Subject: Dissolution tester with autosampler for tablet laboratories

Hello,

We equip the quality laboratories of tablet makers. Their analysts still draw dissolution samples by hand, often through the night. We need a bench dissolution tester with its own water-bath heater and an autosampler, and would take 150 sets a year.

It should have fourteen places for standard one-litre vessels: twelve for tests and two for replacement medium. It must follow USP <711> with paddles, at 25 to 250 rpm. It should warm everything from 22 to 37 °C within 90 minutes and then hold it within 0.5 °C. Doses up to 22 mm across must enter all twelve vessels together. It must put samples of up to 9 ml into ordinary 16 x 100 mm tubes, unattended, at ten times with the medium replaced or at fifteen without.

Our customers have 1,900 mm of length on benches 750 mm deep, which carry 250 kg. A shelf hangs 1,100 mm above the bench. When the tester is closed, nothing may stand above 800 mm, so that people can see over it. Drains may hang over the front edge. There are ordinary 230 V sockets.

The media are dilute acids and buffers, and spills happen daily. Vessels must lift out. Paddles, vessel covers and whatever holds the doses must come off for washing without tools. Nothing may drop on a hand if the power fails.

Please aim for a works cost below 14,000 euros. The maker is a mid-sized instrument firm with machining, sheet metal, welding, finishing and electronics assembly, and has the usual moulders, casters, formers and printing services within reach.

Kind regards

**Design reasoning**

## What the test asks for

- **Heat.** The bath takes about 30 l of water and the vessels 14 l. From 22 to 37 °C: 44 × 4.19 × 15 = 2,765 kJ. A 1 kW heater needs 46 minutes before losses.
- **Samples.** A syringe of 14.6 mm bore and 60 mm stroke draws 10 ml. Each medium vessel serves six tests and a blank, 70 ml a time. About 68 ml stays under its cannula: (1,000 − 68) / 70 = 13 samplings.
- **Forces.** I allow 30 N a syringe, 10 N a needle and 0.1 N m a spindle.

## Fitting it into 1.9 m

| Choice | Taken | Alternative, and why it loses |
|---|---|---|
| Vessels | two rows of seven, 152 mm apart along the row and 135 mm between rows | one row: even at 135 mm, 14 × 135 = 1,890 mm, with no room for the sampler |
| Sampler | pump stands on the collector | side by side: 1,616 + 228 = 1,844 mm, with only 56 mm left for gaps and hoses |
| Lift guide | rods hang from the head and sink into a rear housing | fixed columns with a bush on the head plate: 508 + 250 + 59 = 817 mm, always in view |
| Stirring | one motor, one belt round fourteen equal pulleys | fourteen motors and drivers: too dear, and their speeds must be matched |
| Sampling | fourteen syringes on one plate | peristaltic pump: its volume drifts as the tubes wear |

The heater slides under the bath, between the middle frame beams. It stands on its own rubber feet, meant to keep its vibration from the vessels.

## A head that rises 250 mm

The space from the yoke's underside (103 mm above the bench) to the head plate (508 mm) holds the yoke (19 mm), the travel and the guide tubes (136 mm, two 59 mm bushes each). That leaves 250 mm. To lift a vessel out past its fitted paddle takes about 325 mm, which leaves 61 mm, room for one bush on each rod instead of two. So the paddle is unscrewed by hand and comes out standing in its vessel.

The rising head sums to about 50 kg: plates 19, spindle sets 11, rods and yoke 6, the rest 14. That is 490 N. With its weight taken 237 mm ahead of the rods, the moment is 116 N m. The bush centres are 77 mm apart, so each bush carries 116 / (2 × 0.077) = 753 N, against 980 N rated. Steel head and lid plates would add some 36 kg, so they are aluminium.

The Tr20 × 4 screw hangs from a 19 mm bridge on two plate cheeks. At 35 per cent efficiency it locks itself, so the head stays up without current. It moves only while a key is held.

## Paddles 25 mm above the glass

Each chuck slides 5 mm either way in its spindle, is set on a gauge and then clamped. The paddle screws in up to a shoulder, so it returns to the same height after washing. Its shaft is 9.96 mm; its blade is 74.5 mm wide at the top and 42 mm at the bottom.

The vessel plate shifts on its studs for centring. Two locators then put it back within 0.05 mm. An empty vessel displaces about 0.9 l, 9 N of lift against 3.4 N of glass, so its ring has lugs that twist under the plate.

## Doses in, samples out

A sliding fork carries twelve 25 mm pockets over 26 mm drop holes, and 30 mm of travel releases all doses at once. One bar lowers the cannulas by up to 100 mm. Their filters stay 13 mm from the glass. The collector fills 18 rows of 14 tubes.

| Axis | Needs | Drive gives |
|---|---|---|
| Lift | 490 N | 900 N at 15 mm/s (2π × 0.35 × 1.7 / 0.004 = 935) |
| Spindles | 14 × 0.1 = 1.4 N m | 1.8 N m at 300 rpm, geared 3 to 1 |
| Cannula bar | about 30 N | 150 N |
| Dose slide | about 4 N | 60 N |
| Plungers | 14 × 30 = 420 N | 800 N by a 16 × 4 ball screw |
| Collector traverse | about 10 N, to be tested | 26 N |
| Needles | 14 × 10 = 140 N | 150 N |

## Pieces for 150 sets a year

| Pieces | Material | Process and what it asks |
|---|---|---|
| Frame | steel S235 | sawn and laser-cut, welded, coated; levelling feet and shifting plate take up distortion |
| Vessel, head and lid plates | aluminium 6061-T6 | laser-cut, drilled; flat, without pockets |
| Lift cheeks | aluminium 6061-T6 | cut from plate, both ends milled in one set-up |
| Posts, guide tubes, spindle housings | aluminium 6061-T6 | turned |
| Lift and heater cases | steel S235 | laser-cut and bent |
| Pump cover, collector hood | aluminium 5052-H32 | laser-cut, bent, welded |
| Spindles, chucks | stainless 303 | turned; bearing seats ground |
| Paddles, cannulas, needles | stainless 316 | cut, ground or welded; passivated |
| Bath, head cover | acrylic, ABS | vacuum-formed; 5° and 3° draft |
| Centring rings | acrylic | injection-moulded; 2,100 a year pay for a mould; 0.6° draft |
| Dose slide | acetal | laser-cut |
| Lid bushes, ports | acetal | turned |
| Tube rack, guards | acrylic | laser-cut |
| Console | PETG | printed and painted; 150 a year don't pay for a mould |

Vessels, syringes, valves, motors, screws, bushes, supplies, circulator and flow heater are bought.

Paint is thin on square edges, and acid gets under it there. So coated sheets and plates have their edges rounded by machine before coating, to 0.5 mm on sheets and 1 mm on plates; the model draws them square.

## Keeping water and wires apart

Mains enters only the lift housing, heater and collector, each with its own earth stud, and the insulated box of the stop switch. One plug feeds all three through that switch: 1,500 W / 230 V = 6.5 A, against 16 A rated. Head and pump carry 24 V. In the heater a welded partition parts the water's bay from relay, supply and board; the mains inlet lies on the wet side, under a rubber boot. A leaking hose can wet it there, so keeping the inlet dry is missed. A welded box must close it off from the water. The boot leaves 27 mm to the flow heater and 13 mm to its feet; how box, seals and leads fit in there has to be worked out.

PTFE lines of 1.6 mm run from cannula to valve and from valve to needle. A free bight pays out the cannula bar's travel, and a cable chain carries the lines to the needles. Silicone hoses of 10 mm bore join bath and heater. The bath's outlet is in its floor, so it drains where it stands.

## Building and washing

1. Weld the frame; build the lift on it.
2. Fit tray, bath, vessel plate and vessels.
3. Build the head on the bench, lower it onto the rods, and tighten the rod sockets where the rods put them.
4. Slide in the heater and screw on the stop switch; build collector and pump, and stack them.
5. Join the lines, centre the plate, set the paddles.

Paddles, cover nuts, slide pins and thumb screws all undo by hand.

## Check against the brief

| Target | Verdict |
|---|---|
| Fourteen places, twelve tests | met |
| USP <711> | paddle and vessel sizes met: bore 100 mm (98 to 106), height 176 mm (160 to 210), shaft 9.96 mm (9.4 to 10.1), blade 74.5 mm (74 to 75); wobble, centring and vibration to be tested |
| 25 to 250 rpm | met, up to 300 |
| 37 °C in 90 minutes, within 0.5 °C | 46 minutes before losses; to be tested |
| Doses of 22 mm, together | met, 25 mm pockets |
| 9 ml; ten times with replacement, fifteen without | met: 10 ml, 13 and 18 |
| 16 x 100 mm tubes | met |
| 1,900 mm length, 750 mm depth | met: 566 + 863 + 187 = 1,616 and, with cables behind, about 600 |
| 800 mm closed, 1,100 mm raised | met: 716 and 966 |
| 250 kg | about 208 kg filled; to be weighed |
| 230 V sockets | met, 1,500 W in all through one plug |
| Vessels lift out; washing without tools | met for vessels, paddles and covers, once the paddle is unscrewed and, for a cover, the push-on filter is pulled off; missed for the dose slide, which needs about 1 m free on the left to draw out, where the bench leaves 1,900 − 1,616 = 284 mm: it must come apart by hand into shorter lengths, their joints still to be worked out |
| Daily spills of dilute acid | outer surfaces are coated, anodised, stainless or plastic, but for the lift's chromed rods, which stand bare while the head is up; wiping them after a spill isn't enough, so they must be changed to hardened stainless, and still be wiped, as hydrochloric acid attacks that too; acid attacks bearing steel, chrome, zinc and brass, so the cannula bar's ball bushes and rods, the spindles' lower bearings, and the studs and washers are stainless, and the nuts of bar and dose slide acetal; hydrochloric acid attacks acetal too, so nuts, slide, lid bushes and ports must be soaked in the media, and made of PVDF if they suffer; to be tested, also that the nuts still lock |
| Nothing drops without power | met for lift and needles, which have self-locking screws; the plungers' ball screw doesn't lock, but works behind guards; whether the cannula bar stays up on plastic nuts is to be tested |
| 150 a year | three sets a week, by processes within the maker's reach; not shown until the hours for a set are worked out |
| 14,000 euros | not costed; one stirring motor, flat plates and a single moulded piece serve it, but a priced parts list must show it |

Trade-offs that I accept, and one point that I don't yet:

- The pieces sum to about 164 kg dry, over my budget of 145 kg.
- Not accepted but open: the needle drive has only 7 per cent in hand, on an assumed 10 N a needle. That force must be measured, and a stronger motor fitted if it isn't clearly lower.
- If the spindle belt fails, all twelve tests stop.
- The held key stops only the lift, and the mains switches are at the back. So a latching stop button in front, between tester and collector, cuts the mains and with it the 24 V to every drive. It stops heater and computer too, and the run is lost. How long the supplies' charge runs the drives on is to be tested.
- The bath comes out only with the vessel plate off.
- The spindle needs turning, milling, drilling and grinding.

The model that follows has neither the box round the heater's mains inlet nor the joints of the dose slide. Its release waits for both, and for the open points above.

design.py (build123d, millimetres) builds the pieces and their assembly, and ends with product, the parts list, where each made piece names the folder of its shop programs. Part 1 of 7:

FILE: design.py
"""Dissolution tester with fourteen stations, its heater, a syringe pump and a sample collector."""

import math
from functools import cache

from build123d import *


# x runs from the tester's middle, y backward from the front posts, z up from the bench.
UP, DOWN, LEFT, RIGHT, FRONT, BACK = (0, 0, 1), (0, 0, -1), (-1, 0, 0), (1, 0, 0), (0, -1, 0), (0, 1, 0)
STAND, HANG = (Align.CENTER, Align.CENTER, Align.MIN), (Align.CENTER, Align.CENTER, Align.MAX)
SIDES = (-1, 1)


def both(a):
    return (-a, a)


def grid(xs, ys):
    return [(x, y) for y in ys for x in xs]


def around(centres, offsets):
    return [(x + dx, y + dy) for x, y in centres for dx, dy in offsets]


def square(pitch):
    return grid(both(pitch / 2), both(pitch / 2))


def circle(d, count, start=0):
    turns = [math.radians(start + 360 * k / count) for k in range(count)]
    return [(d / 2 * math.cos(a), d / 2 * math.sin(a)) for a in turns]


# Stock gauges and threads
GA16, GA14, GA13, GA12, GA11 = 1.52, 1.9, 2.28, 2.66, 3.04
IN_3_16, IN_1_4, IN_5_16, IN_3_8, IN_1_2, IN_3_4 = 4.76, 6.35, 7.94, 9.53, 12.7, 19.05
PITCH = {3: 0.5, 4: 0.7, 5: 0.8, 6: 1, 8: 1.25, 10: 1.5, 12: 1.75, 20: 2.5}
CORE = {3: 2.5, 4: 3.3, 5: 4.2, 6: 5, 8: 6.8, 10: 8.5, 12: 10.2, 20: 17.5}
CLEAR = {3: 3.4, 4: 4.5, 5: 5.5, 6: 6.6, 8: 9, 10: 11}
CLINCH = {3: (4.2, 6.3, 1.5), 4: (5.4, 7.9, 2), 5: (6.4, 8.7, 2)}  # a self-clinching nut's hole, body and height
STUD_HOLE = 4.02  # for a self-clinching stud M4
BEARINGS = {"6003": (17, 35, 10, 22.8), "6002": (15, 32, 9, 20.4), "6001": (12, 28, 8, 17.1), "608": (8, 22, 7, 12.5)}  # bore, outside, width, over the inner ring
NEMA17_HOLES, NEMA23_HOLES = square(31), square(47.14)
TR8_NUT_HOLES = circle(16, 2)
SENSOR_D, SENSOR_PITCH, SENSOR_LENGTH, SENSOR_GAP = 8, 1, 50, 0.5  # the gap at the stop; they switch at 2
GLAND_D, SMALL_GLAND_D, GLAND_PITCH, LINER_D, SMALL_LINER_D, LINER_LENGTH = 16, 12, 1.5, 16, 10, 9.5
BUNDLE_D, BARE_BUNDLE_D = 8.5, 7  # fourteen lines or leads of 1.6, with and without their spiral wrap; a gland M16 takes 4.5 to 10
SHAFT_FLAT, SLIP, SEAT_FIT = 0.5, 0.03, 0.011  # a flat's depth, an outer ring's or bush's play in its seat, an inner ring's interference

# Frame
BEAM, BEAM_WALL, BEAM_Z, BEAM_FRONT, BEAM_BACK = 35, 3, 55, -18, 499
BEAM_TOP = BEAM_Z + BEAM
BEAM_X = (-545, -222, 222, 545)
POST_Y = (0, 363)
POSTS = grid(BEAM_X, POST_Y)
BOSS_D, BOSS_DROP, BOSS_SHANK = 26, 18, 20
FOOT_D, FOOT_HEIGHT = 42, 18
POST_D, COLLAR_D, COLLAR_HEIGHT = 22, 28, 14
BAR_WIDTH, BAR_Y = 50, (85, 280)
BAR_TOP = BEAM_TOP + IN_5_16
SUPPORT_D, SUPPORT_X = 38, (-448, -170, 170, 448)
SUPPORTS = grid(SUPPORT_X, BAR_Y)
KNOB_D, KNOB_HEIGHT, PLATE_HOLE, FACING_HOLE = 22, 16, 11, 13  # the plate shifts on its studs when it is first aligned; the facing has room to grow
# Two locators under the plate fit the necks of the rear corner posts. They are screwed tight once the vessels are centred, and put the plate back there
PILOTS = grid(both(BEAM_X[-1]), POST_Y[1:])
PILOT_BORE, PILOT_D, PILOT_LENGTH, PILOT_LEAD = 20, 19.95, 10, 1.5
PILOT_STRIP, PILOT_HOLES, PILOT_HOLE = (26, 70), grid([0], (-25, -45)), 9
# The stop switch stands beside the right beam, within reach from tester and collector
SWITCH_PLATE, STOP_BOX, STOP_BOX_AT, STOP_BOX_HOLES = (76, 60), (68, 68, 50), (41, 40), grid(both(24), [0])  # its place: x from the beam's side, and y

# Stations, bath and vessel plate
STATION_PITCH, ROW_Y = 152, (115, 250)
MID_Y = sum(ROW_Y) / 2
STATIONS = [(k * STATION_PITCH, y) for k in range(-3, 4) for y in ROW_Y]
STIRRED = 12  # the last two vessels hold replacement medium, enough for thirteen full samplings
TRAY_HALF, TRAY_DEPTH, TRAY_TOP, TRAY_HEIGHT, MAT = 524, 309, 147, 30, 4
BATH_Z, BATH_HEIGHT, BATH_LENGTH, BATH_DEPTH, BATH_DRAFT = TRAY_TOP + MAT, 171, 1032, 280, 5
BATH_CORNER, BATH_FILLET, BATH_SHEET, BATH_WALL = 30, 15, 8, 3.8
BATH_PORT_Z, BATH_PORT_D = 134, 20  # the inlet in the right end, above the bath's bottom
BATH_OUTLET, BATH_PROBE, FLOOR_FLANGE = (-456, MID_Y), (380, MID_Y), 2  # in the floor, so that the bath drains
LOCATOR_D, LOCATOR_SLOT = 29, 8  # their nuts locate the bath in a hole and a slot of the tray
GASKET, GASKET_SQUEEZED, HOSE_D, HOSE_BORE, BARB_D, WATER_BORE = 2, 1.6, 14, 10, 10.8, 8
PLATE_Z, PLATE_HALF, PLATE_FRONT, PLATE_BACK, FACING = 324, 566, -20, 376, 8
PLATE_TOP = PLATE_Z + IN_1_2 + FACING
RING_D, RING_BORE, RING_FLANGE, RING_SHOULDER, RING_LIP, RING_DROP = 114, 107.2, 122, 2, 2, 45  # the bore takes glass of 105 +- 1 in a bed of silicone
RING_DRAFT, SHUT_OFF = 0.6, 3
LUG_D, LUG_HEIGHT, LUG_WIDTH, LUG_PLAY, LUG_TURN = 120, 3, 22, 0.5, 45  # two lugs twist under the plate and keep an empty vessel from floating
LUG_TOP = -FACING - IN_1_2 - LUG_PLAY
RING_PLAY, NOTCH_WIDTH, FACING_BORE, FINGER_D = 0.6, 26, 126, 26  # the notches that pass the lugs, and those for two fingers
VESSEL_BORE, VESSEL_WALL, VESSEL_FLANGE, VESSEL_RIM, VESSEL_Z = 100, 2.5, 122, 4, 172  # USP <711> one-litre vessel
VESSEL_SEAT = PLATE_TOP + RING_LIP
SHAFT_D, BLADE_TOP, BLADE_BOTTOM, BLADE_HEIGHT, BLADE_RADIUS, BLADE_THICKNESS = 9.96, 74.5, 42, 19, 41.5, 3.42  # USP <711> paddle
PADDLE_Z = VESSEL_Z + VESSEL_WALL + 25
SPINDLE_TURN = (70, 60, 40, 70, 65, 45, 55, 50, 30, 50, 25, 55, 0, 0)

# Lift
LIFT_TRAVEL, LIFT_LEAD, LIFT_Y = 250, 4, 420
HEAD_Z = 508
HEAD_TOP = HEAD_Z + IN_3_8
COLUMN_HALF, COLUMN_FRONT, COLUMN_BACK, COLUMN_Z = 364, 382, 499, 84
HOUSING_FRONT = COLUMN_FRONT - 0.5
COLUMN_SCREW_Y, BACK_SCREW_X = (394, 486), (-300, 0, 300)
CHEEK_X, CHEEK_Y, CHEEK_WINDOW = COLUMN_HALF - IN_3_8 / 2, (COLUMN_FRONT + 2, COLUMN_BACK), (60, 200)
CHEEK_SCREWS, CHEEK_DOWELS = grid(both(CHEEK_X), (390, 490)), grid(both(CHEEK_X), [470])
DOWEL_D, DOWEL_LENGTH, DOWEL_SUNK = 4, 16, 9
LIFT_RODS, LIFT_ROD_D, LIFT_ROD_LENGTH = grid(both(326), [LIFT_Y]), 25, 450
LIFT_BUSH_D, LIFT_BUSH_LENGTH = 40, 59
GUIDE_TUBE_D, GUIDE_FLANGE, GUIDE_FOOT, GUIDE_SPIGOT, GUIDE_TUBE_HOLES = 50, 74, 10, 51, circle(62, 4, 45)
YOKE_Z, YOKE_WIDTH, YOKE_END = 103, 72, 44
YOKE_TOP = YOKE_Z + IN_3_4
GUIDE_TUBE_Z = YOKE_TOP + LIFT_TRAVEL
LOW_BRIDGE_TOP = GUIDE_TUBE_Z + GUIDE_SPIGOT
LOW_BRIDGE_Z = LOW_BRIDGE_TOP - IN_3_4
HIGH_BRIDGE_TOP = HEAD_Z - 8
BACK_SCREW_Z = (BEAM_TOP + IN_5_16 / 2, LOW_BRIDGE_TOP - IN_3_4 / 2, HIGH_BRIDGE_TOP - IN_3_8 / 2)
COLUMN_SCREW_Z = (BAR_TOP + 30, LOW_BRIDGE_Z - 30, BACK_SCREW_Z[2])
BIG_NUT_HOLES, THRUST_HOLES, GEARBOX_HOLES = circle(39, 4, 45), circle(41, 4), square(52)
THRUST_D, THRUST_HEIGHT, THRUST_THREAD = 52, 12, 16
LIFT_SENSOR, LIFT_TOP_SENSOR, CABLE_WAY, MOTOR_WAY = (-120, LIFT_Y), (180, LIFT_Y), (-200, 468), (-60, 478)
HOME_GAP = 1.8  # the home switch is set to trip 0.2 above the guide tubes, and the head runs on onto them
SUPPLY = dict(size=(215, 115, 30), holes=grid(both(75), both(25)), m=4, depth=4)  # enclosed supplies, tapped in their bases
SMALL_SUPPLY = dict(size=(159, 97, 30), holes=grid(both(58.5), both(38.5)), m=3, depth=2)
BOARD_SUPPLY = dict(size=(78, 51, 28), holes=grid(both(27.5), [0]), m=3, depth=2)
DRIVER, COMPUTER, PROBE_MODULE, RELAY, RELAY_HOLES = (106, 76, 34), (96, 64, 28), (110, 72, 30), (60, 45, 23), grid(both(23.8), [0])
COLUMN_SUPPLY, COLUMN_DRIVER, COLUMN_INLET, COLUMN_SOCKETS = (110, 220), (-90, 330), (300, 140), grid([300], (300, 260))  # x and z on the back panel
EARTH_ABOVE, HOUSING_EARTH, SEAT_EARTH = 60, (-70, 470), (268, 478)
# The leads are clipped to the back panel, and a shield parts the head's loop from the yoke
COLUMN_FUSE, LOOP_TERMINAL, CLIP_BAND, CLIP_LEGS, CLIP_EYE, CLIP_SPACER = (250, 245), -25, 1.2, 2.6, 8, 15
MAINS_CLIP = dict(d=5, at=[(262, 163)], eye=LEFT)
CABLE_CLIPS = dict(d=10, at=grid((198, 114, 30), [288]), eye=UP)
LOOP_CLIP = dict(d=7, at=[(COLUMN_DRIVER[0] + LOOP_TERMINAL, 282)], eye=LEFT)
CLIP_HOLES = [(x + clip["eye"][0] * reach, z + clip["eye"][2] * reach) for clip in (MAINS_CLIP, CABLE_CLIPS, LOOP_CLIP) for x, z in clip["at"] for reach in [clip["d"] / 2 + CLIP_EYE]]
SHIELD_X, SHIELD_TAB_X, SHIELD_Y, SHIELD_FLANGE, SHIELD_TOP = (-250, 0), (-175, -85), LIFT_Y + YOKE_WIDTH / 2 + 3, 24, LOW_BRIDGE_Z - 14
SHIELD_FEET, SHIELD_HEADS = grid((-230, -20), [SHIELD_Y + 15]), grid((-160, -100), [SHIELD_Y + 15])

# Mains inlets, IEC 60320 C14 with fuse and switch
MAINS_W = 50  # overall width
MAINS_H = 51.5  # overall height
MAINS_CORE = 31  # width of the flange without its screw lugs
MAINS_T = 3  # flange thickness
MAINS_CUT_W = 27.5  # cut-out width
MAINS_CUT_H = 47.5  # cut-out height
MAINS_CUT_R = 2  # largest corner radius of the cut-out
MAINS_SCREWS = [-20, 20]  # screws from the middle, along x; none if it snaps in
MAINS_SCREW = 3.4  # screw hole, countersunk for M3
MAINS_CLIPS = []  # sides with a snap, -1 and 1; none if it is screwed
MAINS_PANEL = 5  # panel thickness (snap-in: exact, screwed: the most)
MAINS_INLET_Y = -13.5  # middle of the inlet from the middle of the cut-out
MAINS_FUSE_Y = [0.3]  # middle of the fuse drawer; none without a fuse
MAINS_SWITCH_Y = 14  # middle of the switch
MAINS_TILT = 9  # the rocker's tilt to either side
MAINS_BEHIND = 24  # depth of the body behind the panel's outside
MAINS_TAB = 4.8  # tab width, 0.8 thick
MAINS_TAB_L = 8  # tab length
INLET_CUT, INLET_HOLES = (MAINS_CUT_W, MAINS_CUT_H), grid(MAINS_SCREWS, [0])

# Head
HEAD_HALF, HEAD_FRONT, HEAD_BACK = 505, 35, 492
COVER_Z, COVER_TOP, COVER_HALF, COVER_FRONT, COVER_BACK, COVER_DRAFT = 505, 617, 520, 25, 505, 3
COVER_SHOULDER, COVER_TOP_HALF, COVER_SHEET, COVER_WALL = 584, 478, 5, 3
COVER_CEILING = COVER_TOP - COVER_WALL
PANEL_HALF, PANEL_Y, PANEL_TOP, PANEL_DRAFT = 362, (44, 486), 623, 30  # a low raised field, on which hump, console and caps stand
PANEL_CEILING = PANEL_TOP - COVER_WALL
HUMP_HALF, HUMP_FRONT, HUMP_BACK, HUMP_TOP = 212, 165, 472, 674
CAP_D, CAP_TOP = 46, 716
SOCKET_HOLES = circle(58, 4, 45)
RIB_X, RIB_SCREW_Y, RIB_ARCH = 372, (60, 78, 305, 390, 470), (88, 285, 50)
COVER_SCREWS = grid(both(RIB_X), (70, 330))
HOUSING_D, HOUSING_Z, HOUSING_FLANGE, HOUSING_LIP, HOUSING_HOLES = 42, 446, 62, 5, circle(52, 3, 90)
HOUSING_TOP = HEAD_TOP + HOUSING_LIP
NOSE_D, NOSE_Z, STEM_GRIP, LOCK_D, LOCK_HEIGHT = 20, 427, 45, 32, 14
LOCK_Z = NOSE_Z + LOCK_HEIGHT / 2
SPINDLE_BORE, SPINDLE_WAY, SPINDLE_WAIST, WAVE_ROOM = 10, 10.2, 16.9, 1.5
# Each chuck slides 5 either way in its spindle, to set its paddle to 25 on a gauge
CHUCK_D, CHUCK_LENGTH, CHUCK_SETTING, STEM_D, STEM_FLAT, LOCK_SCREW = 24, 38, 5, 9.97, 1, 4
CHUCK_Z = NOSE_Z - CHUCK_SETTING - CHUCK_LENGTH
# A paddle screws into its chuck by hand, up to its shoulder, and the stirring (clockwise from above) tightens it. It comes out for washing and to free its vessel
SOCKET_DEPTH, SOCKET_THREAD, STUD_D, STUD_LENGTH, STUD_RELIEF, SHAFT_LEAD = 22, 11, 6, 9, (4.6, 2), 0.8
SHAFT_TOP = CHUCK_Z + SOCKET_DEPTH
SPINDLE_TOP, SHIM, BLANK_LENGTH = 567, 1.5, 64
HTD3, GT2 = dict(pitch=3, land=0.38, face=10.3, width=9, back=1.2), dict(pitch=2, land=0.25, face=7, width=6, back=0.65)
HUB, PULLEY_FLANGE = 8, 1.2
SPINDLE_TEETH, WHEEL_TEETH, PINION_TEETH, SMALL_TEETH = 40, 60, 20, 20
PULLEY_Z = HOUSING_TOP + SHIM
WHEEL_TOP = 566
DRIVEN = STATIONS.index((0, ROW_Y[1]))
MOTOR_AT = (0, ROW_Y[1] + 103.2)  # belt HTD 330-3M
STAND_HALF, STAND_HEIGHT, STAND_FOOT, STAND_LENGTH, STAND_HOLES = 42, 55, 70, 66, grid(both(60), both(20))
IDLER_D, IDLER_X, IDLER_INSET = 24, (-228, -76, 76, 228), 15
IDLERS = grid(IDLER_X, (ROW_Y[0] + IDLER_INSET, ROW_Y[1] - IDLER_INSET))
BOARD, BOARD_THICKNESS, BOARD_HOLES, BOARD_LIFT = (120, 80), 1.6, grid(both(55), both(35)), 8
HEATER_BOARD, HEATER_BOARD_HOLES = (90, 60), grid(both(40), both(25))
PLUGS = dict(supply=(-36, -32), first=(-12, -33), second=(12, -33), driver=(36, -33), keypad=(-40, 33), home=(-19, 33), other=(-2, 33), link=(17, 33), valves=(38, 32))
HEATER_PLUGS = dict(supply=(-24, 22), circulator=(-2, 22), link=(22, 23), sensor=(-26, -23), probe=(-13, -23), lamps=(2, -23), relay=(24, -23))
HEAD_BOARD, HEAD_DRIVER, HEAD_COMPUTER, HEAD_PROBES = (-140, 405), (170, 345), (170, 445), (-265, 345)
PROBE_WAY, DOSE_WAY = (-228, 292), (-84, 326)
COVER_TIES, TIE = [(240, 330), (240, 200), (90, 140)], (19, 19, 4)

# Console
CONSOLE_Z, CONSOLE_TOP, CONSOLE_HALF, CONSOLE_TOP_HALF, CONSOLE_FRONT, CONSOLE_WALL = 502, 651, 164, 158, 10, 3
CONSOLE_SCREWS = grid(both(135), (60, 135))
BEZEL, BEZEL_Z, BEZEL_THICKNESS = (284, 126), 567, 3
SCREEN, SCREEN_AT, READER, READER_AT = (165, 93), (-30, 565), 18, (94, 551)
LIFT_KEY, LIFT_KEY_AT = (9, 14), (119, 551)
POD_Y, POD_TOP, POD_HALF, POD_TOP_HALF = (100, 160), 696, 84, 52
PRINTER, PRINTER_Z, PRINTER_HOLES = (84, 52, 30), 669, grid(both(30), [0])
PRINTER_Y = POD_Y[0] + PRINTER[1] / 2 - 4

# Tagged strip
STRIP_Y, STRIP_KNEE, STRIP_Z, STRIP_LEAN, STRIP_HALF, STRIP_LOW_HALF, STRIP_FLANGE = 45, 486, 454, 20, 467, 459, 34
STRIP_SCREWS = grid((-400, -200, 0, 200, 330), [STRIP_Y + 26])
TAG, TAG_Z, TAG_PITCH = (19, 13, 1), 497, 48
PORT_X = [start + k * TAG_PITCH for start in (-423, 41) for k in range(6)]
PLUG_X = [379, 379 + TAG_PITCH]
PORT_DOWN, PORT_LENGTH, PORT_THREAD, LINE_D = 15, 20, 12, 1.6
STRIP_SLIT, SLIT_X = (1.6, 12), [x + TAG_PITCH / 2 for x in PORT_X + PLUG_X]
STRIP_WAY = Vector(0, -math.cos(math.radians(STRIP_LEAN)), -math.sin(math.radians(STRIP_LEAN)))
PORT_Y, PORT_Z = STRIP_Y - PORT_DOWN * STRIP_WAY.Z, STRIP_KNEE + PORT_DOWN * STRIP_WAY.Y
TAG_COLOURS = {"Dark green": ("#17382c", (0, 7)), "Red": ("#a3121c", (1, 12)), "Orange": ("#e0561a", (2, 9)), "Yellow": ("#eba21c", (3,)), "Teal": ("#13808f", (4, 10)),
               "Blue": ("#1c3f94", (5, 13)), "Violet": ("#261a52", (6,)), "Green": ("#1f8a26", (8,)), "Black": ("#1b1b1b", (11,))}

# Sampling manifold, lid plate and dose slide
MANIFOLD_TRAVEL, TR8_LEAD, MANIFOLD_HALF, MANIFOLD_WIDTH = 100, 2, 481, 90
GUIDE_BUSH = dict(shaft=12, d=21, length=30, flange=42, thick=6, holes=circle(32, 4, 45), m=4)
MANIFOLD_TOP = HEAD_Z - GUIDE_BUSH["length"]
HANGER_X = both(380)
GUIDES, SCREWS, HANGERS = grid(HANGER_X, [160]), grid(HANGER_X, [200]), grid(HANGER_X, [245])
SCREW_BEARING_HOLES, SCREW_SLEEVE, MANIFOLD_SENSOR, LINK_IDLER = circle(32, 4, 45), 13, (76, 170), (-342, 212)
LINK_PULLEY_Z = HEAD_TOP - SCREW_SLEEVE - HUB - 2 * PULLEY_FLANGE - GT2["face"]
CANNULA_D, CANNULA_TIP, CANNULA_SIDE, CANNULA_INWARD = 3, 330, 16, 30
CANNULAS = [(x + CANNULA_SIDE, y + math.copysign(CANNULA_INWARD, MID_Y - y)) for x, y in STATIONS]
PROBES = [(x - 2 * CANNULA_SIDE, y) for x, y in CANNULAS]
MEDIUM_TIP, MEDIUM_D = 297, 3  # the two medium cannulas reach to 8 from the glass when the manifold is down
LID_TOP, LID_THICKNESS, LID_HALF, LID_DEPTH, DISC_D, DISC_THICKNESS = 365, IN_5_16, 533, 335, 124, 3
LID_BUSH_D, LID_BUSH_PITCH, LID_BUSH_BORE, LID_BUSH_SHANK, LID_BUSH_HEAD, COVER_NUT = 18, 1.5, 12, 22, (30, 5), (28, 7)
LID_Z = LID_TOP - LID_THICKNESS
DISC_Z, DISC_FLOAT = VESSEL_SEAT + VESSEL_RIM, 1.5  # each cover lies on its vessel's rim, and hangs on its bush once the head has risen so far
DISC_RISE = LID_Z - DISC_Z - DISC_THICKNESS
DOSE_D, DOSE_OUTWARD, DOSE_TRAVEL, SLIDE_THICKNESS, SLIDE_PLAY, SLIDE_PIN_D, SLIDE_PIN_HEIGHT = 26, 35, 30, 10, 0.1, 10, 11
DROPS = [(x, y - math.copysign(DOSE_OUTWARD, MID_Y - y)) for x, y in STATIONS]
SLIDE_TOP = LID_TOP + SLIDE_PLAY + SLIDE_THICKNESS
SLIDE_PINS, SLIDE_KNOB, SLIDE_PIN_HEAD, SLIDE_PIN_THREAD = grid(both(250), (35, DROPS[1][1])), (0, 32), (18, 6), (6, 7)
DOSE_Y, DOSE_Z, DOSE_NUT_X, BRACKET_HOLES = DOSE_WAY[1], 394, -82, grid([18], both(14))
SLIDE_WAY, SLIDE_STEP = (ROW_Y[0] - 16, ROW_Y[1] + 16), (-62, DOSE_Y - 23)

# Heater
HEATER_HALF, HEATER_Z, HEATER_TOP, HEATER_FRONT, HEATER_LEAN, HEATER_BACK = 188, 8, 87, -5, 22, 250
HEATER_FLOOR = HEATER_Z + GA16
HEATER_FEET, HEATER_SCREW_Y, HEATER_SCREW_Z = grid(both(160), (30, 220)), (60, 200), 20
HEATER_FACE = Plane((0, HEATER_FRONT, HEATER_Z), x_dir=RIGHT, z_dir=(0, HEATER_Z - HEATER_TOP, HEATER_LEAN))
FASCIA, FASCIA_AT = (358, 52, 0.5), (0, 49)
ROCKER_CUT, ROCKER_AT, LAMPS, LAMP_LEADS = (22, 30), (123, 50), grid((21, 68, 149), [50]), 2.5
FLOW_HEATER, FLOW_HEATER_AT, FLOW_HEATER_HOLES, WATER_Z = (44, 170), (10, 164), grid(both(60), both(30)), 45
CIRCULATOR_AT, CIRCULATOR_HOLES = (-145, FLOW_HEATER_AT[1]), grid(both(28), [-40])
HEATER_FIXINGS = around([FLOW_HEATER_AT], FLOW_HEATER_HOLES) + around([CIRCULATOR_AT], CIRCULATOR_HOLES)
RELAY_AT, BOARD_SUPPLY_AT, HEATER_BOARD_AT, EARTH_AT, COVER_EARTH = (145, 85), (65, 75), (-58, 68), (70, 226), (70, 204)
HEATER_PORT_X, HEATER_INLET_X, HEATER_SOCKETS = (-145, 162), 10, grid([-40], (34, 62))
HEATER_EAVE, COVER_SEAL, SEAL_GAP = 3, (6, 1.5), 1
PARTITION_X, PARTITION_Y, PARTITION_WAYS, CIRCULATOR_WAY = -107, 110, grid((70, -40), [72]), (55, 55)  # it parts the water's bay from the electric one
HEATER_DRAINS, HEATER_DRAIN = grid((-85, -15, 35, 110, 150), [120]) + grid((-110, -75, 125), [215]), (30, 4)
HOSE_END, HOSE_BEND, SUCTION_HOSE, LINK_HOSE, RETURN_HOSE = HEATER_BACK - 14, 42, CIRCULATOR_AT[1] + 18, (-116, -77), 97
TEE_AT, TEE_TILT = (-376, 40, 16.2), 10

# Sample collector, x from its middle
COLLECTOR_X = 863
RAIL_X, RAIL_Z, RAIL_TOP, RAIL_FRONT, RAIL_BACK = 149, 29, 74, -20, 496
FLOOR_Z, FLOOR_FRONT, FLOOR_SCREW_Y = 42, -12, (70, 250, 460)
FLOOR_TOP = FLOOR_Z + IN_5_16
TEAL_FOOT_D, PAD, COLLECTOR_FEET, DRAIN_AT = 36, (30, 2), grid(both(124), (42, 460)), (0, 10)
HOOD_HALF, HOOD_Z, HOOD_TOP, HOOD_BEVEL, HOOD_FRONT, HOOD_BACK = 187, 223, 320, 25, -18, 503
HOOD_CEILING = HOOD_TOP - GA13
TRAVERSE_TRAVEL, NEEDLE_TRAVEL, NEEDLE_Y = 340, 35, 355
TUBE_D, TUBE_LENGTH, TUBE_PITCH, CHANNELS, TUBE_ROWS = 16, 100, 18.5, 14, 18  # a stroke fills a tube to 68, and the needle stays 9 above it
CHANNEL_X = [(k - (CHANNELS - 1) / 2) * TUBE_PITCH for k in range(CHANNELS)]
TUBES = grid(CHANNEL_X, [NEEDLE_Y - TRAVERSE_TRAVEL + k * TUBE_PITCH for k in range(TUBE_ROWS)])
DRAWER_HALF, DRAWER_FRONT, DRAWER_BACK, DRAWER_TOP = 148.3, -18, 344, 64
DRAWER_LEAD = (10, 25)  # its rear corners taper, and find the way between the rails
CATCHES, CATCH, CATCH_HOLES, CATCH_WAY = grid(both(124), [DRAWER_BACK]), (24, 14, 11), grid(both(16), [7]), (-124, 66)  # two magnets set the rows under the needles
RACK_SHEET, RACK_HALF, RACK_TOP_HALF, RACK_Y, RACK_MID_Z, RACK_TOP_Z, RACK_TAB_Y = 3, 133, 144, (2, 342), 114, 151, (50, 294)
RACK_FLOOR, TUBE_SEAT = 5, 12  # the tubes' round bottoms sit in the holes of the rack's floor
TUBE_Z = DRAWER_TOP + RACK_FLOOR + math.sqrt(TUBE_D ** 2 - TUBE_SEAT ** 2) / 2 - TUBE_D / 2
HANDLE_D, HANDLE_WIDTH, HANDLE_HEIGHT, HANDLE_BEND, HANDLE_Y = 8, 82, 44, 14, -6
NEEDLE_BAR_Z, NEEDLE_BAR_HALF, NEEDLE_BAR_Y, NEEDLE_D, NEEDLE_TIP = 204, 136, (347, 402), 1.6, 178
NEEDLE_BAR_TOP = NEEDLE_BAR_Z + IN_1_2
NEEDLE_SINK = 9.4  # the heads of the rods' screws lie inside the bar, which comes within 2.7 of the tubes
NUT_FLANGE, NUT_BARREL = 3.5, 13
CARRIAGE_Z = NEEDLE_BAR_TOP + NUT_FLANGE + NUT_BARREL
CARRIAGE_HALF, CARRIAGE_Y, CARRIAGE_HEIGHT = 147, (365, 420), 30
CARRIAGE_TOP, ROD_Z = CARRIAGE_Z + CARRIAGE_HEIGHT, CARRIAGE_Z + CARRIAGE_HEIGHT / 2
TRAVERSE_ROD_X, NEEDLE_SCREW, NEEDLE_RODS, NEEDLE_SENSOR = both(100), (0, 388), grid(both(55), [388]), (-35, 388)
NEEDLE_BUSH_LENGTH = 45  # long, as the needles stand ahead of their screw
FRONT_PLATE_Y, BACK_PLATE_Y = -2, CARRIAGE_Y[1]  # their inner faces
BELT_X, BELT_Y, MOTOR_SPACER, IDLER_SLOT, IDLER_STUD = 136.5, (12, 456), 28, (5.6, 8), 30  # the idler moves 4 either way in its slot, to tighten the belt
BELT_CLAMPS, CLAMP, CLAMP_HOLES = grid([BELT_X], (378, 407)), (23, 20, 4), grid(both(7), [0])  # one for each end of the belt; the tails come up between them
BELT_Z = CARRIAGE_TOP + SMALL_TEETH * GT2["pitch"] / 2 / math.pi - GT2["land"] + GT2["back"]
TOP_RAIL_Z = (247, 292)
TOP_RAIL_HOLES = grid((FRONT_PLATE_Y - IN_5_16 / 2, BACK_PLATE_Y + IN_5_16 / 2), (253, 286))
BACK_RAIL_HOLES = grid([BACK_PLATE_Y + IN_5_16 / 2], [64])
STRUT_WIDTH, STRUT_Y, STRUT_Z = 42, (18, 135), (RAIL_Z, TOP_RAIL_Z[1])
STRUT_HOLES = [(STRUT_Y[0] + (STRUT_Y[1] - STRUT_Y[0]) * (z - STRUT_Z[0]) / (STRUT_Z[1] - STRUT_Z[0]), z) for z in (38, 64, 256, 282)]
HOOD_SCREWS = grid(both(125), (FRONT_PLATE_Y - IN_5_16 / 2, BACK_PLATE_Y + IN_5_16 / 2))
TROUGH_HALF, TROUGH_Y, TROUGH_Z, TROUGH_HOLES = 136, (346, BACK_PLATE_Y), (116, 165), grid(both(120), [152])
TROUGH_DRAIN, TROUGH_FLOOR = (0, 364), 16
BACK_SUPPLY, BACK_BOARD, BACK_INLET, TRAVERSE_SENSOR, BACK_WAY = (-52, 106), (-50, 205), (105, 110), (-125, ROD_Z), (40, 285)
BACK_COVER_SCREW_Z, BACK_SOCKET, PLATE_EARTH = (100, 220), (80, 205), (110, 185)
HOOD_TIES, HOOD_CLIP, CLIP_AXIS = [(45, 200), (-128, 330), (-128, 170)], (200, 278), 7
# A cable chain lies on its side in a tray on the left rail, above the carriage, and carries the sample lines and two leads
CHAIN, CHAIN_WAY, CHAIN_BEND, CHAIN_END, CHAIN_HOLES = (15, 22.5), (10.3, 16), 28, 20, grid(both(4), [0])
CHAIN_TRAY_Y, CHAIN_TRAY_Z, CHAIN_TRAY_LIP, CHAIN_TRAY_HOLES, CHAIN_CLIP = (20, 417), (266, 290), 6.5, grid((30, 408), [281]), (-136.5, 140)
CHAIN_X, CHAIN_Z, CHAIN_LIFT = GA16 - RAIL_X + CHAIN[0] / 2 + CHAIN_BEND, CHAIN_TRAY_Z[0] + GA16 + CHAIN[1] / 2, 0.5  # the middle of its bend; the moving end rides clear of the tray
CHAIN_FIXED_Y, CHAIN_MOVING_Y, CHAIN_TURN_Y = 182, 372, 383  # fourteen links of 20 lie between the ends
CHAIN_SIDE, CHAIN_PLAY, CHAIN_SPACER = CHAIN_X + CHAIN_BEND + CHAIN[0] / 2, 0.3, 4  # the moving run's outer face, its play to the lip, and the spacers that bridge the lip
CHAIN_FIXING, CHAIN_BRACKET, CHAIN_BRACKET_HOLES = around([(CHAIN_FIXED_Y, CHAIN_Z)], CHAIN_HOLES), (CHAIN_SIDE + CHAIN_SPACER, CHAIN_MOVING_Y), grid((14, 27), [0])
KEYPOD, KEYPOD_AT, KEYPOD_HOLES = (188, 70), (8, 272), grid(both(70), [0])
KEYPOD_NOSE = (20, 13)  # how far its lower edge stands out, and how high

# Syringe pump, x from its middle
PUMP_X, PUMP_Z, PUMP_HALF, PUMP_FRONT, PUMP_BACK, STROKE, PUMP_LEAD = 890, 342, 111, 5, 455, 60, 4
PUMP_FLOOR = PUMP_Z + IN_3_8
PUMP_FEET = grid(both(73), (45, 415))
DECK_Z = 541
DECK_TOP = DECK_Z + IN_3_8
SYRINGE_PITCH, PUMP_MID = 62, 226
SYRINGES = grid(both(60), [PUMP_MID + k * SYRINGE_PITCH for k in range(-3, 4)])
PUSHER_LENGTH = 6 * SYRINGE_PITCH + 12
SYRINGE_BORE, BARREL_D, BARREL_Z = 14.6, 18, 432  # 10 ml a stroke
PISTON, PISTON_GAP = 22, 2  # its top above the barrel's mouth when drawn, and its gap to the glass at the stroke's end
PUSHER_Z = PUMP_FLOOR + 2.5
PUSHER_TOP = PUSHER_Z + IN_3_8
PUMP_RODS, ARM_WIDTH = grid([0], (PUMP_MID - 93, PUMP_MID + 93)), 30
PUSHER_BUSH = {**GUIDE_BUSH, "length": 57}  # long, so that the pusher stays level when one line blocks
STOP_REACH = 60  # a stop post on each side of the screw
STOP_POSTS, PUMP_SENSOR, DECK_WAY = grid([0], (PUMP_MID - STOP_REACH, PUMP_MID + STOP_REACH)), (0, PUMP_MID - 48), (35, PUMP_MID - 56)
STOP_Z, STOP_LENGTH = DECK_Z - 5, 25  # the tips of the stop screws, which are set from above onto their posts once the syringes are in
SPINE_HALF, SPINE_FRONT, UPRIGHT_Y, SPINE_SCREW_Z = 43, 30, (34, 443), (380, 515)
UPRIGHT_SCREWS = grid(both(25), [UPRIGHT_Y[0] + IN_3_8 / 2]) + grid(both(75), [UPRIGHT_Y[1] + IN_3_8 / 2])
GUARD_X, GUARD_Y, GUARD_SHEET, GUARD_POSTS, GUARD_SCREW_Z = 96, (22, 440), 5, (28, 434), (385, 505)
PILLARS = grid(both(GUARD_X - 6), GUARD_POSTS)
BARREL_NOSE, VALVE_HOLES, VALVE_HEIGHT, COUPLING_Z, COUPLING_SCREW_Z = 7, grid([0], both(19)), 30, DECK_Z + 27, (7, 23)
VALVE_PORTS, VALVE_COILS = dict(vessel=(-16, 0), needle=(16, -5), medium=(16, 5)), grid([0], both(7.5))
FEEDERS, FEEDER, FEEDER_PORTS, FEEDER_HOLES = grid(both(94), [305]), (12, 112, 14), grid([0], range(-40, 41, 10)), grid([0], both(51))  # each shares one vessel's medium along a row of valves
DECK_DRAINS, GLAND_WALL_Y, GLAND_WALL_HOLES, GLAND_NOTCH = grid(both(90), (228, 385)), (52, 209), grid([-96], (102, 162)), 24
SHELF_LIFT, SHELF_HALF, SHELF_Y, SHELF_POSTS = 80, 46, (36, 428), grid(both(30), (80, 420))  # board and driver stand above every wet joint
SHELF_TOP = DECK_TOP + SHELF_LIFT + IN_3_16
LID_EDGE, PUMP_BROW, PUMP_EAVE, PUMP_TOP, PUMP_SLOPE = 539, 649, 688, 709, 40
PUMP_SCREW_Y, GLANDS, PUMP_BOARD, PUMP_DRIVER = (40, 420), grid((71, 133, 190), [566]), (0, 98), (0, 358)
GLAND_WALL_X = GA16 + 0.3 - PUMP_HALF
PUMP_FACE = Plane((0, PUMP_FRONT, PUMP_BROW), x_dir=RIGHT, z_dir=(0, PUMP_BROW - PUMP_TOP, PUMP_SLOPE))
PUMP_SOCKETS = grid(both(40), [682])


# Features that many pieces share

def on_z(points, z):
    return [(x, y, z) for x, y in points]


def on_y(points, y):
    return [(x, y, z) for x, z in points]


def on_x(points, x):
    return [(x, y, z) for y, z in points]


def facing(points, way=UP, across=None):
    """Places at the points, with their z along the way."""
    way = Vector(way)
    return [Location(Plane(p, x_dir=across or (BACK if abs(way.X) > 0.9 else RIGHT), z_dir=way)) for p in points]


def spin(outline, mode=Mode.ADD):
    """Revolves an outline of (radius, z) about z; a third number chamfers that corner."""
    points = []
    for before, (r, z, *size), after in zip(outline[-1:] + outline, outline, outline[1:] + outline[:1]):
        corner = Vector(r, z)
        points += [corner + (Vector(*other[:2]) - corner).normalized() * size[0] for other in (before, after)] if size else [corner]
    with BuildSketch(Plane.XZ) as section:
        Polygon(*points, align=None)
    revolve(section.sketch, Axis.Z, mode=mode)


def block(xs, ys, zs, r=0, mode=Mode.ADD):
    """A block between the limits, its upright edges rounded by r."""
    with BuildSketch(Plane.XY.offset(min(zs))) as outline:
        with Locations((sum(xs) / 2, sum(ys) / 2)):
            RectangleRounded(abs(xs[1] - xs[0]), abs(ys[1] - ys[0]), r) if r else Rectangle(abs(xs[1] - xs[0]), abs(ys[1] - ys[0]))
    extrude(outline.sketch, abs(zs[1] - zs[0]), mode=mode)


def prism(plane, corners, depth, r=0, mode=Mode.ADD):
    """Extrudes a polygon along the plane's normal, its corners rounded by r."""
    with BuildSketch(plane) as outline:
        Polygon(*corners, align=None)
        if r:
            fillet(outline.vertices(), r)
    extrude(outline.sketch, depth, dir=plane.z_dir, mode=mode)


def windows(places, size, depth, r=1, mode=Mode.SUBTRACT):
    """Rounded rectangles, sunk from each place."""
    with BuildSketch(*places) as outline:
        RectangleRounded(*size[:2], r)
    extrude(outline.sketch, -depth, mode=mode)


def pegs(points, way, d, length):
    with Locations(*facing(points, way)):
        Cylinder(d / 2, length, align=STAND)


def drill(points, way, d, depth, blind=False):
    """Holes from the points, on a face that looks along the way; a blind one ends in the drill's point."""
    with Locations(*facing(points, way)):
        Cylinder(d / 2, depth, align=HANG, mode=Mode.SUBTRACT)
        if blind:
            with Locations(Location((0, 0, -depth), (180, 0, 0))):
                Cone(d / 2, 0, 0.3 * d, align=STAND, mode=Mode.SUBTRACT)


def tap(points, way, m, depth):
    """Blind threads, drilled three pitches deeper."""
    drill(points, way, CORE[m], depth + 3 * PITCH[m], blind=True)
    drill(points, way, m, depth)


def fold(plane, path, thickness, spans):
    """Bent sheet to the left of a path in the plane, with an inside radius of one thickness.
    spans: from and to along the plane's normal, one pair for all or one for each point."""
    points = [plane.from_local_coords(p) for p in path]
    spans = spans if isinstance(spans, list) else [spans] * len(points)
    along, ways = plane.z_dir, [(b - a).normalized() for a, b in zip(points, points[1:])]
    turns = [0, *(math.atan2(a.cross(b).dot(along), a.dot(b)) for a, b in zip(ways, ways[1:])), 0]
    radii = [thickness * (2 if turn > 0 else 1) for turn in turns]
    backs = [r * math.tan(abs(turn) / 2) for r, turn in zip(radii, turns)]
    solids, ends = [], []
    for k, way in enumerate(ways):
        length = (points[k + 1] - points[k]).length
        pair = [(points[k] + way * s, [a + (b - a) * s / length for a, b in zip(spans[k], spans[k + 1])]) for s in (backs[k], length - backs[k + 1])]
        (a, (a0, a1)), (b, (b0, b1)) = pair
        solids.append(Solid.extrude(Face(Wire.make_polygon([a + along * a0, b + along * b0, b + along * b1, a + along * a1])), along.cross(way) * thickness))
        ends.append(pair)
    for k in range(1, len(ways)):
        if abs(turns[k]) > 1e-6:
            (a, span), (_, other), left = ends[k - 1][1], ends[k][0], along.cross(ways[k - 1])
            low, high = a + along * max(span[0], other[0]), a + along * min(span[1], other[1])
            section, sign = Face(Wire.make_polygon([low, high, high + left * thickness, low + left * thickness])), math.copysign(1, turns[k])
            solids.append(Solid.revolve(section, abs(math.degrees(turns[k])), Axis(a + left * radii[k] * sign, along * sign)))
    add(solids)


def pan(half, ys, height, thickness):
    """A pan upside down, its top at z = 0, with four skirts and relieved corners."""
    gap = 2 * thickness + 1
    fold(Plane.XZ, [(half, -height), (half, 0), (-half, 0), (-half, -height)], thickness, (gap - ys[1], -gap - ys[0]))
    fold(Plane.YZ, [(ys[1], -height), (ys[1], 0), (ys[0], 0), (ys[0], -height)], thickness, (gap - half, half - gap))


def ears(size):
    """The two fixing holes of a cased module."""
    return grid(both(size[0] / 2 + 6), [0])


def across(points):
    return [(-y, x) for x, y in points]


# Frame

def make_beam():
    with BuildPart() as beam:
        with BuildSketch(Plane.XZ.offset(-BEAM_BACK)):
            RectangleRounded(BEAM, BEAM, 4)
            RectangleRounded(BEAM - 2 * BEAM_WALL, BEAM - 2 * BEAM_WALL, 4 - BEAM_WALL, mode=Mode.SUBTRACT)
        extrude(amount=BEAM_BACK - BEAM_FRONT)
        drill(on_z(grid([0], POST_Y), BEAM / 2), UP, BOSS_SHANK + 0.5, BEAM)
    return beam.part


def make_beam_cap():
    with BuildPart() as cap:
        block(both(BEAM / 2), both(BEAM / 2), (0, GA14), 4)
    return cap.part


def make_foot_boss():
    with BuildPart() as boss:
        spin([(0, -BOSS_DROP), (BOSS_D / 2, -BOSS_DROP, 3), (BOSS_D / 2, 0), (BOSS_SHANK / 2, 0), (BOSS_SHANK / 2, BEAM, 0.5), (0, BEAM)])
        tap([(0, 0, -BOSS_DROP)], DOWN, 10, 23)
        tap([(0, 0, BEAM)], UP, 8, 15)
    return boss.part


def make_cross_bar():
    with BuildPart() as bar:
        block(both(BEAM_X[-1] + 10), both(BAR_WIDTH / 2), (0, IN_5_16), 3)
        drill(on_z(grid(SUPPORT_X, [0]), 0), DOWN, 6, IN_5_16)
    return bar.part


def make_switch_plate():
    """Welded by its left edge to the right beam, it carries the stop switch"""
    width, height = SWITCH_PLATE
    with BuildPart() as plate:
        block((0, width), both(height / 2), (0, IN_3_16), 3)
        drill(on_z(around([(STOP_BOX_AT[0], 0)], STOP_BOX_HOLES), 0), DOWN, CLEAR[4], IN_3_16)
    return plate.part


def make_post_collar():
    with BuildPart() as collar:
        spin([(CLEAR[8] / 2, 0), (COLLAR_D / 2, 0, 0.5), (COLLAR_D / 2, COLLAR_HEIGHT, 2.5), (CLEAR[8] / 2, COLLAR_HEIGHT)])
    return collar.part


def pillar(d, length, m, depth, ends=2):
    with BuildPart() as part:
        spin([(0, 0), (d / 2, 0, 0.5), (d / 2, length, 0.5), (0, length)])
        tap([(0, 0, length)], UP, m, depth)
        if ends == 2:
            tap([(0, 0, 0)], DOWN, m, depth)
    return part.part


def make_post():
    return pillar(POST_D, PLATE_Z - BEAM_TOP - COLLAR_HEIGHT, 8, 20)


def make_pilot_post():
    """A post with a neck for the plate's locator"""
    length = PLATE_Z - BEAM_TOP - COLLAR_HEIGHT
    with BuildPart() as post:
        spin([(0, 0), (POST_D / 2, 0, 0.5), (POST_D / 2, length - PILOT_LENGTH), (PILOT_D / 2, length - PILOT_LENGTH), (PILOT_D / 2, length, PILOT_LEAD), (0, length)])
        tap([(0, 0, length)], UP, 8, 20)
        tap([(0, 0, 0)], DOWN, 8, 20)
    return post.part


def make_plate_locator():
    """Its screws' holes let it find its post while the plate is being aligned"""
    width, length = PILOT_STRIP
    with BuildPart() as locator:
        block(both(width / 2), (width / 2 - length, width / 2), (0, IN_5_16), 6)
        drill([(0, 0, 0)], DOWN, PILOT_BORE, IN_5_16)
        drill(on_z(PILOT_HOLES, 0), DOWN, PILOT_HOLE, IN_5_16)
    return locator.part


def knob(m, depth):
    with BuildPart() as part:
        spin([(0, 0), (KNOB_D / 2 - 2, 0), (KNOB_D / 2, 2), (KNOB_D / 2, KNOB_HEIGHT, 1.5), (0, KNOB_HEIGHT)])
        tap([(0, 0, 0)], DOWN, m, depth)
    return part.part


def make_knob():
    return knob(8, 9)


def make_bath_support():
    height = TRAY_TOP - GA16 - BAR_TOP
    with BuildPart() as support:
        spin([(CLEAR[6] / 2, 0), (SUPPORT_D / 2, 0, 1), (SUPPORT_D / 2, height, 1), (CLEAR[6] / 2, height)])
    return support.part


def locators(z, depth):
    drill(on_z([BATH_OUTLET], z), UP, LOCATOR_D, depth)
    with BuildSketch(Plane.XY.offset(z)) as slot:
        with Locations(BATH_PROBE):
            SlotCenterToCenter(LOCATOR_SLOT, LOCATOR_D)
    extrude(slot.sketch, -depth, mode=Mode.SUBTRACT)


def make_bath_tray():
    with BuildPart() as tray:
        pan(TRAY_HALF, (MID_Y - TRAY_DEPTH / 2, MID_Y + TRAY_DEPTH / 2), TRAY_HEIGHT, GA16)
        drill(on_z(SUPPORTS, 0), UP, CLEAR[6], GA16)
        locators(0, GA16)
    return tray.part


def make_bath_mat():
    with BuildPart() as mat:
        block(both(BATH_LENGTH / 2), (MID_Y - BATH_DEPTH / 2, MID_Y + BATH_DEPTH / 2), (0, MAT), BATH_CORNER)
        drill(on_z(SUPPORTS, 0), DOWN, 12, MAT)
        locators(MAT, MAT)
    return mat.part


def bath_body(inset, height):
    """The bath as a solid, less the inset all round."""
    with BuildPart() as body:
        with BuildSketch(Plane.XY.offset(inset)):
            side = inset * (1 / math.cos(math.radians(BATH_DRAFT)) - math.tan(math.radians(BATH_DRAFT)))
            RectangleRounded(BATH_LENGTH - 2 * side, BATH_DEPTH - 2 * side, BATH_CORNER - side)
        extrude(amount=height - inset, taper=-BATH_DRAFT)
        fillet(body.edges().group_by(Axis.Z)[0], BATH_FILLET - inset)
    return body.part


def bath_port():
    """The mouth of the inlet on the bath's outside, and the way that it looks."""
    lean = math.radians(BATH_DRAFT)
    return Vector(BATH_LENGTH / 2 + BATH_PORT_Z * math.tan(lean), 0, BATH_PORT_Z), Vector(math.cos(lean), 0, -math.sin(lean))


def make_bath():
    mouth, way = bath_port()
    with BuildPart() as bath:
        add(bath_body(0, BATH_HEIGHT))
        add(bath_body(BATH_WALL, BATH_HEIGHT + 1), mode=Mode.SUBTRACT)
        drill([mouth + way], way, BATH_PORT_D + 0.5, BATH_WALL + 2)
        drill([(x, y - MID_Y, 0) for x, y in (BATH_OUTLET, BATH_PROBE)], DOWN, BATH_PORT_D + 0.5, BATH_WALL)
    return bath.part


def vessel_sheet(thickness, bore, post_hole):
    block(both(PLATE_HALF), (PLATE_FRONT, PLATE_BACK), (0, thickness), 6)
    drill(on_z(STATIONS, 0), DOWN, bore, thickness)
    drill(on_z(POSTS, 0), DOWN, post_hole, thickness)

def make_vessel_plate():
    with BuildPart() as plate:
        vessel_sheet(IN_1_2, RING_D + RING_PLAY, PLATE_HOLE)
        windows(facing(on_z(STATIONS, IN_1_2)), (LUG_D + 2, NOTCH_WIDTH), IN_1_2, 2)
        drill(on_z(around(PILOTS, PILOT_HOLES), 0), DOWN, 5, IN_1_2)
    return plate.part


def make_plate_facing():
    """It touches no ring."""
    with BuildPart() as plate:
        vessel_sheet(FACING, FACING_BORE, FACING_HOLE)
        drill(on_z(around(STATIONS, circle(FACING_BORE, 2, 45)), 0), DOWN, FINGER_D, FACING)
    return plate.part


def drafted(d, z, to):
    """The corners (radius, z) of a moulded wall that narrows from a diameter at z."""
    return [(d / 2, z), (d / 2 - abs(to - z) * math.tan(math.radians(RING_DRAFT)), to)]


def ring_bore():
    foot = RING_BORE / 2
    return [(foot + (RING_LIP + RING_DROP) * math.tan(math.radians(RING_DRAFT)), RING_LIP), (foot, -RING_DROP)]


def lug_way():
    """The room over the two lugs, by which the mould reaches them."""
    with BuildPart() as way:
        with BuildSketch(Plane.XY.offset(LUG_TOP)):
            Rectangle(RING_FLANGE + 4, LUG_WIDTH + 2)
        extrude(amount=RING_LIP + 1 - LUG_TOP, taper=-SHUT_OFF)
    return way.part


def make_centring_ring():
    """Bonded round its vessel, true to the glass's bore; its shoulder stands on the metal plate."""
    seat, way = -FACING, lug_way()
    with BuildPart() as windows_over_lugs:
        add(way)
        spin([(0, LUG_TOP), *drafted(RING_D - 0.7, LUG_TOP, RING_LIP + 1), (0, RING_LIP + 1)], Mode.SUBTRACT)
    with BuildPart() as ring:
        with BuildSketch(Plane.XY.offset(LUG_TOP)):
            Rectangle(RING_FLANGE + 4, LUG_WIDTH)
        extrude(amount=-LUG_HEIGHT, taper=SHUT_OFF)
        spin([(0, LUG_TOP), *drafted(LUG_D, LUG_TOP, LUG_TOP - LUG_HEIGHT), (0, LUG_TOP - LUG_HEIGHT)], Mode.INTERSECT)
        spin([(0, -RING_DROP), *drafted(RING_D, seat, -RING_DROP)[::-1], *drafted(RING_FLANGE, seat, seat + RING_SHOULDER), *drafted(RING_D, seat + RING_SHOULDER, RING_LIP), (0, RING_LIP)])
        for z, r in ((seat + RING_SHOULDER, 0.8), (seat, RING_PLAY / 2), (LUG_TOP - LUG_HEIGHT, 0.8)):  # the roots of shoulder and lugs
            arcs = ring.edges().filter_by(GeomType.CIRCLE).filter_by_position(Axis.Z, z - 0.01, z + 0.01)
            fillet(arcs.group_by(SortBy.RADIUS)[0], r)
        spin([(0, RING_LIP), *ring_bore(), (0, -RING_DROP)], Mode.SUBTRACT)
        add(windows_over_lugs.part, mode=Mode.SUBTRACT)
    return ring.part



def column_plate(thickness):
    """A floor of the lift housing, tapped in its back."""
    block(both(COLUMN_HALF), (COLUMN_FRONT, COLUMN_BACK), (0, thickness), 3)
    tap(on_y(grid(BACK_SCREW_X, [thickness / 2]), COLUMN_BACK), BACK, 4, 10)


def cheek_holes(thickness):
    drill(on_z(CHEEK_SCREWS, 0), DOWN, CLEAR[5], thickness)
    drill(on_z(CHEEK_DOWELS, 0), DOWN, DOWEL_D + SLIP, thickness)


def make_lift_seat():
    """It shuts the column from below."""
    with BuildPart() as seat:
        column_plate(IN_5_16)
        cheek_holes(IN_5_16)
        drill(on_z([SEAT_EARTH] + SHIELD_FEET, 0), DOWN, 4, IN_5_16)
    return seat.part


def make_lift_cheek():
    """Two stand on their milled ends between seat and lower bridge, and carry the head."""
    height = LOW_BRIDGE_Z - BAR_TOP
    with BuildPart() as cheek:
        block(both(IN_3_8 / 2), CHEEK_Y, (0, height))
        windows(facing([(IN_3_8 / 2, sum(CHEEK_Y) / 2, height / 2)], RIGHT), CHEEK_WINDOW, IN_3_8, 20)
        drill(on_x(grid(COLUMN_SCREW_Y, [z - BAR_TOP for z in COLUMN_SCREW_Z[:2]]), IN_3_8 / 2), RIGHT, 4, IN_3_8)
        for z, way in ((0, DOWN), (height, UP)):
            tap([(0, y, z) for x, y in CHEEK_SCREWS if x > 0], way, 5, 14)
            drill([(0, CHEEK_DOWELS[0][1], z)], way, DOWEL_D - 0.01, DOWEL_SUNK + 1.5, blind=True)
    return cheek.part


def make_lower_bridge():
    """The head's weight hangs from its middle, and both guide tubes stand on it."""
    with BuildPart() as plate:
        column_plate(IN_3_4)
        cheek_holes(IN_3_4)
        drill(on_z(LIFT_RODS, 0), DOWN, GUIDE_TUBE_D + 0.3, IN_3_4)
        drill(on_z(around(LIFT_RODS, GUIDE_TUBE_HOLES), 0), DOWN, 5, IN_3_4)
        drill(on_z([(0, LIFT_Y)], 0), DOWN, 24, IN_3_4)
        tap(on_z(around([(0, LIFT_Y)], THRUST_HOLES) + SHIELD_HEADS, 0), DOWN, 4, 10)
        drill(on_z(around([(0, LIFT_Y)], GEARBOX_HOLES), 0), DOWN, CLEAR[4], IN_3_4)
        drill(on_z([LIFT_TOP_SENSOR], 0), DOWN, SENSOR_D, IN_3_4)
        drill(on_z([CABLE_WAY, MOTOR_WAY], 0), DOWN, LINER_D + 0.5, IN_3_4)
    return plate.part


def make_guide_tube():
    """Holds both bushes of one rod in line; its ends stop the lift."""
    low, top, outside, seat = -GUIDE_SPIGOT, HEAD_Z - LOW_BRIDGE_TOP, GUIDE_TUBE_D / 2, (LIFT_BUSH_D + SLIP) / 2
    with BuildPart() as tube:
        spin([(seat, low, 0.5), (outside, low, 1), (outside, 0), (GUIDE_FLANGE / 2, 0, 0.5), (GUIDE_FLANGE / 2, GUIDE_FOOT, 0.5), (outside, GUIDE_FOOT), (outside, top, 1), (seat, top, 0.5),
              (seat, top - LIFT_BUSH_LENGTH), (16, top - LIFT_BUSH_LENGTH), (16, low + LIFT_BUSH_LENGTH), (seat, low + LIFT_BUSH_LENGTH)])
        drill(on_z(GUIDE_TUBE_HOLES, 0), DOWN, CLEAR[5], GUIDE_FOOT)
    return tube.part


def make_upper_bridge():
    """The column's lid, clear of the guide tubes."""
    with BuildPart() as plate:
        column_plate(IN_3_8)
        edge_taps(COLUMN_HALF, grid(COLUMN_SCREW_Y, [IN_3_8 / 2]))
        drill(on_z(LIFT_RODS, 0), DOWN, GUIDE_TUBE_D + 2, IN_3_8)
        drill(on_z([CABLE_WAY], 0), DOWN, LINER_D + 0.5, IN_3_8)
        drill(on_z([LIFT_SENSOR], 0), DOWN, SENSOR_D, IN_3_8)
    return plate.part


def beam_notches(y):
    for x in BEAM_X[1:3]:
        block((x - BEAM / 2 - 6, x + BEAM / 2 + 6), (y - 4, y + 4), (COLUMN_Z - 1, BAR_TOP - 1), mode=Mode.SUBTRACT)


def make_lift_housing():
    with BuildPart() as housing:
        fold(Plane.XY, [(COLUMN_HALF, COLUMN_BACK), (COLUMN_HALF, HOUSING_FRONT), (-COLUMN_HALF, HOUSING_FRONT), (-COLUMN_HALF, COLUMN_BACK)], GA16, (COLUMN_Z, HIGH_BRIDGE_TOP + 3))
        for side in SIDES:
            drill(on_x(grid(COLUMN_SCREW_Y, COLUMN_SCREW_Z), side * (COLUMN_HALF + GA16)), (side, 0, 0), CLEAR[4], GA16)
        drill(on_y([HOUSING_EARTH], HOUSING_FRONT), BACK, STUD_HOLE, GA16)
        beam_notches(HOUSING_FRONT)
    return housing.part


def inlet_cut(place, depth):
    windows([place], INLET_CUT, depth)
    drill([(place * Pos(*p)).position for p in INLET_HOLES], Plane(place).z_dir, CLEAR[3], depth)


def make_lift_back():
    with BuildPart() as back:
        block(both(COLUMN_HALF + GA16), (COLUMN_BACK, COLUMN_BACK + GA16), (COLUMN_Z, HIGH_BRIDGE_TOP + 3))
        drill(on_y(grid(BACK_SCREW_X, BACK_SCREW_Z), COLUMN_BACK), FRONT, CLEAR[4], GA16)
        drill(on_y(around([COLUMN_SUPPLY], SUPPLY["holes"]) + CLIP_HOLES, COLUMN_BACK), FRONT, CLEAR[4], GA16)
        drill(on_y(around([COLUMN_DRIVER], ears(DRIVER)), COLUMN_BACK), FRONT, CLEAR[3], GA16)
        inlet_cut(facing(on_y([COLUMN_INLET], COLUMN_BACK + GA16), BACK)[0], GA16)
        windows(facing(on_y(grid(range(60, 241, 12), (125, 330)), COLUMN_BACK), FRONT), (4, 40), GA16, 1.9)
        drill(on_y([(COLUMN_INLET[0], COLUMN_INLET[1] + EARTH_ABOVE)], COLUMN_BACK), FRONT, STUD_HOLE, GA16)
        drill(on_y(COLUMN_SOCKETS + [COLUMN_FUSE], COLUMN_BACK), FRONT, 12.3, GA16)
        beam_notches(COLUMN_BACK)
    return back.part


def make_cable_shield():
    """Between seat and lower bridge, it keeps the head's loop and the driver's leads off the yoke"""
    back = SHIELD_Y + SHIELD_FLANGE
    with BuildPart() as shield:
        fold(Plane.YZ, [(back, LOW_BRIDGE_Z), (SHIELD_Y, LOW_BRIDGE_Z), (SHIELD_Y, BAR_TOP), (back, BAR_TOP)], GA16, SHIELD_X)
        for end, tab, side in zip(SHIELD_X, SHIELD_TAB_X, SIDES):  # clear of the bridge's cable ways
            block((tab, end + side), (SHIELD_Y - 1, back + 1), (SHIELD_TOP, LOW_BRIDGE_Z + 1), mode=Mode.SUBTRACT)
        drill(on_z(SHIELD_FEET, BAR_TOP), DOWN, CLEAR[4], GA16)
        drill(on_z(SHIELD_HEADS, LOW_BRIDGE_Z), UP, CLEAR[4], GA16)
    return shield.part


def make_yoke():
    """Widest where it hangs on the nut."""
    end = LIFT_RODS[1][0] + YOKE_END / 2
    half = [(end, -YOKE_END / 2), (end, YOKE_END / 2), (60, YOKE_WIDTH / 2), (-60, YOKE_WIDTH / 2)]
    with BuildPart() as yoke:
        prism(Plane.XY, half + [(-x, -y) for x, y in half], IN_3_4, 10)
        drill([(x, 0, 0) for x, _ in LIFT_RODS], DOWN, CLEAR[8], IN_3_4)
        drill([(0, 0, 0)], DOWN, 28.6, IN_3_4)
        drill(on_z(BIG_NUT_HOLES, 0), DOWN, 5, IN_3_4)
    return yoke.part
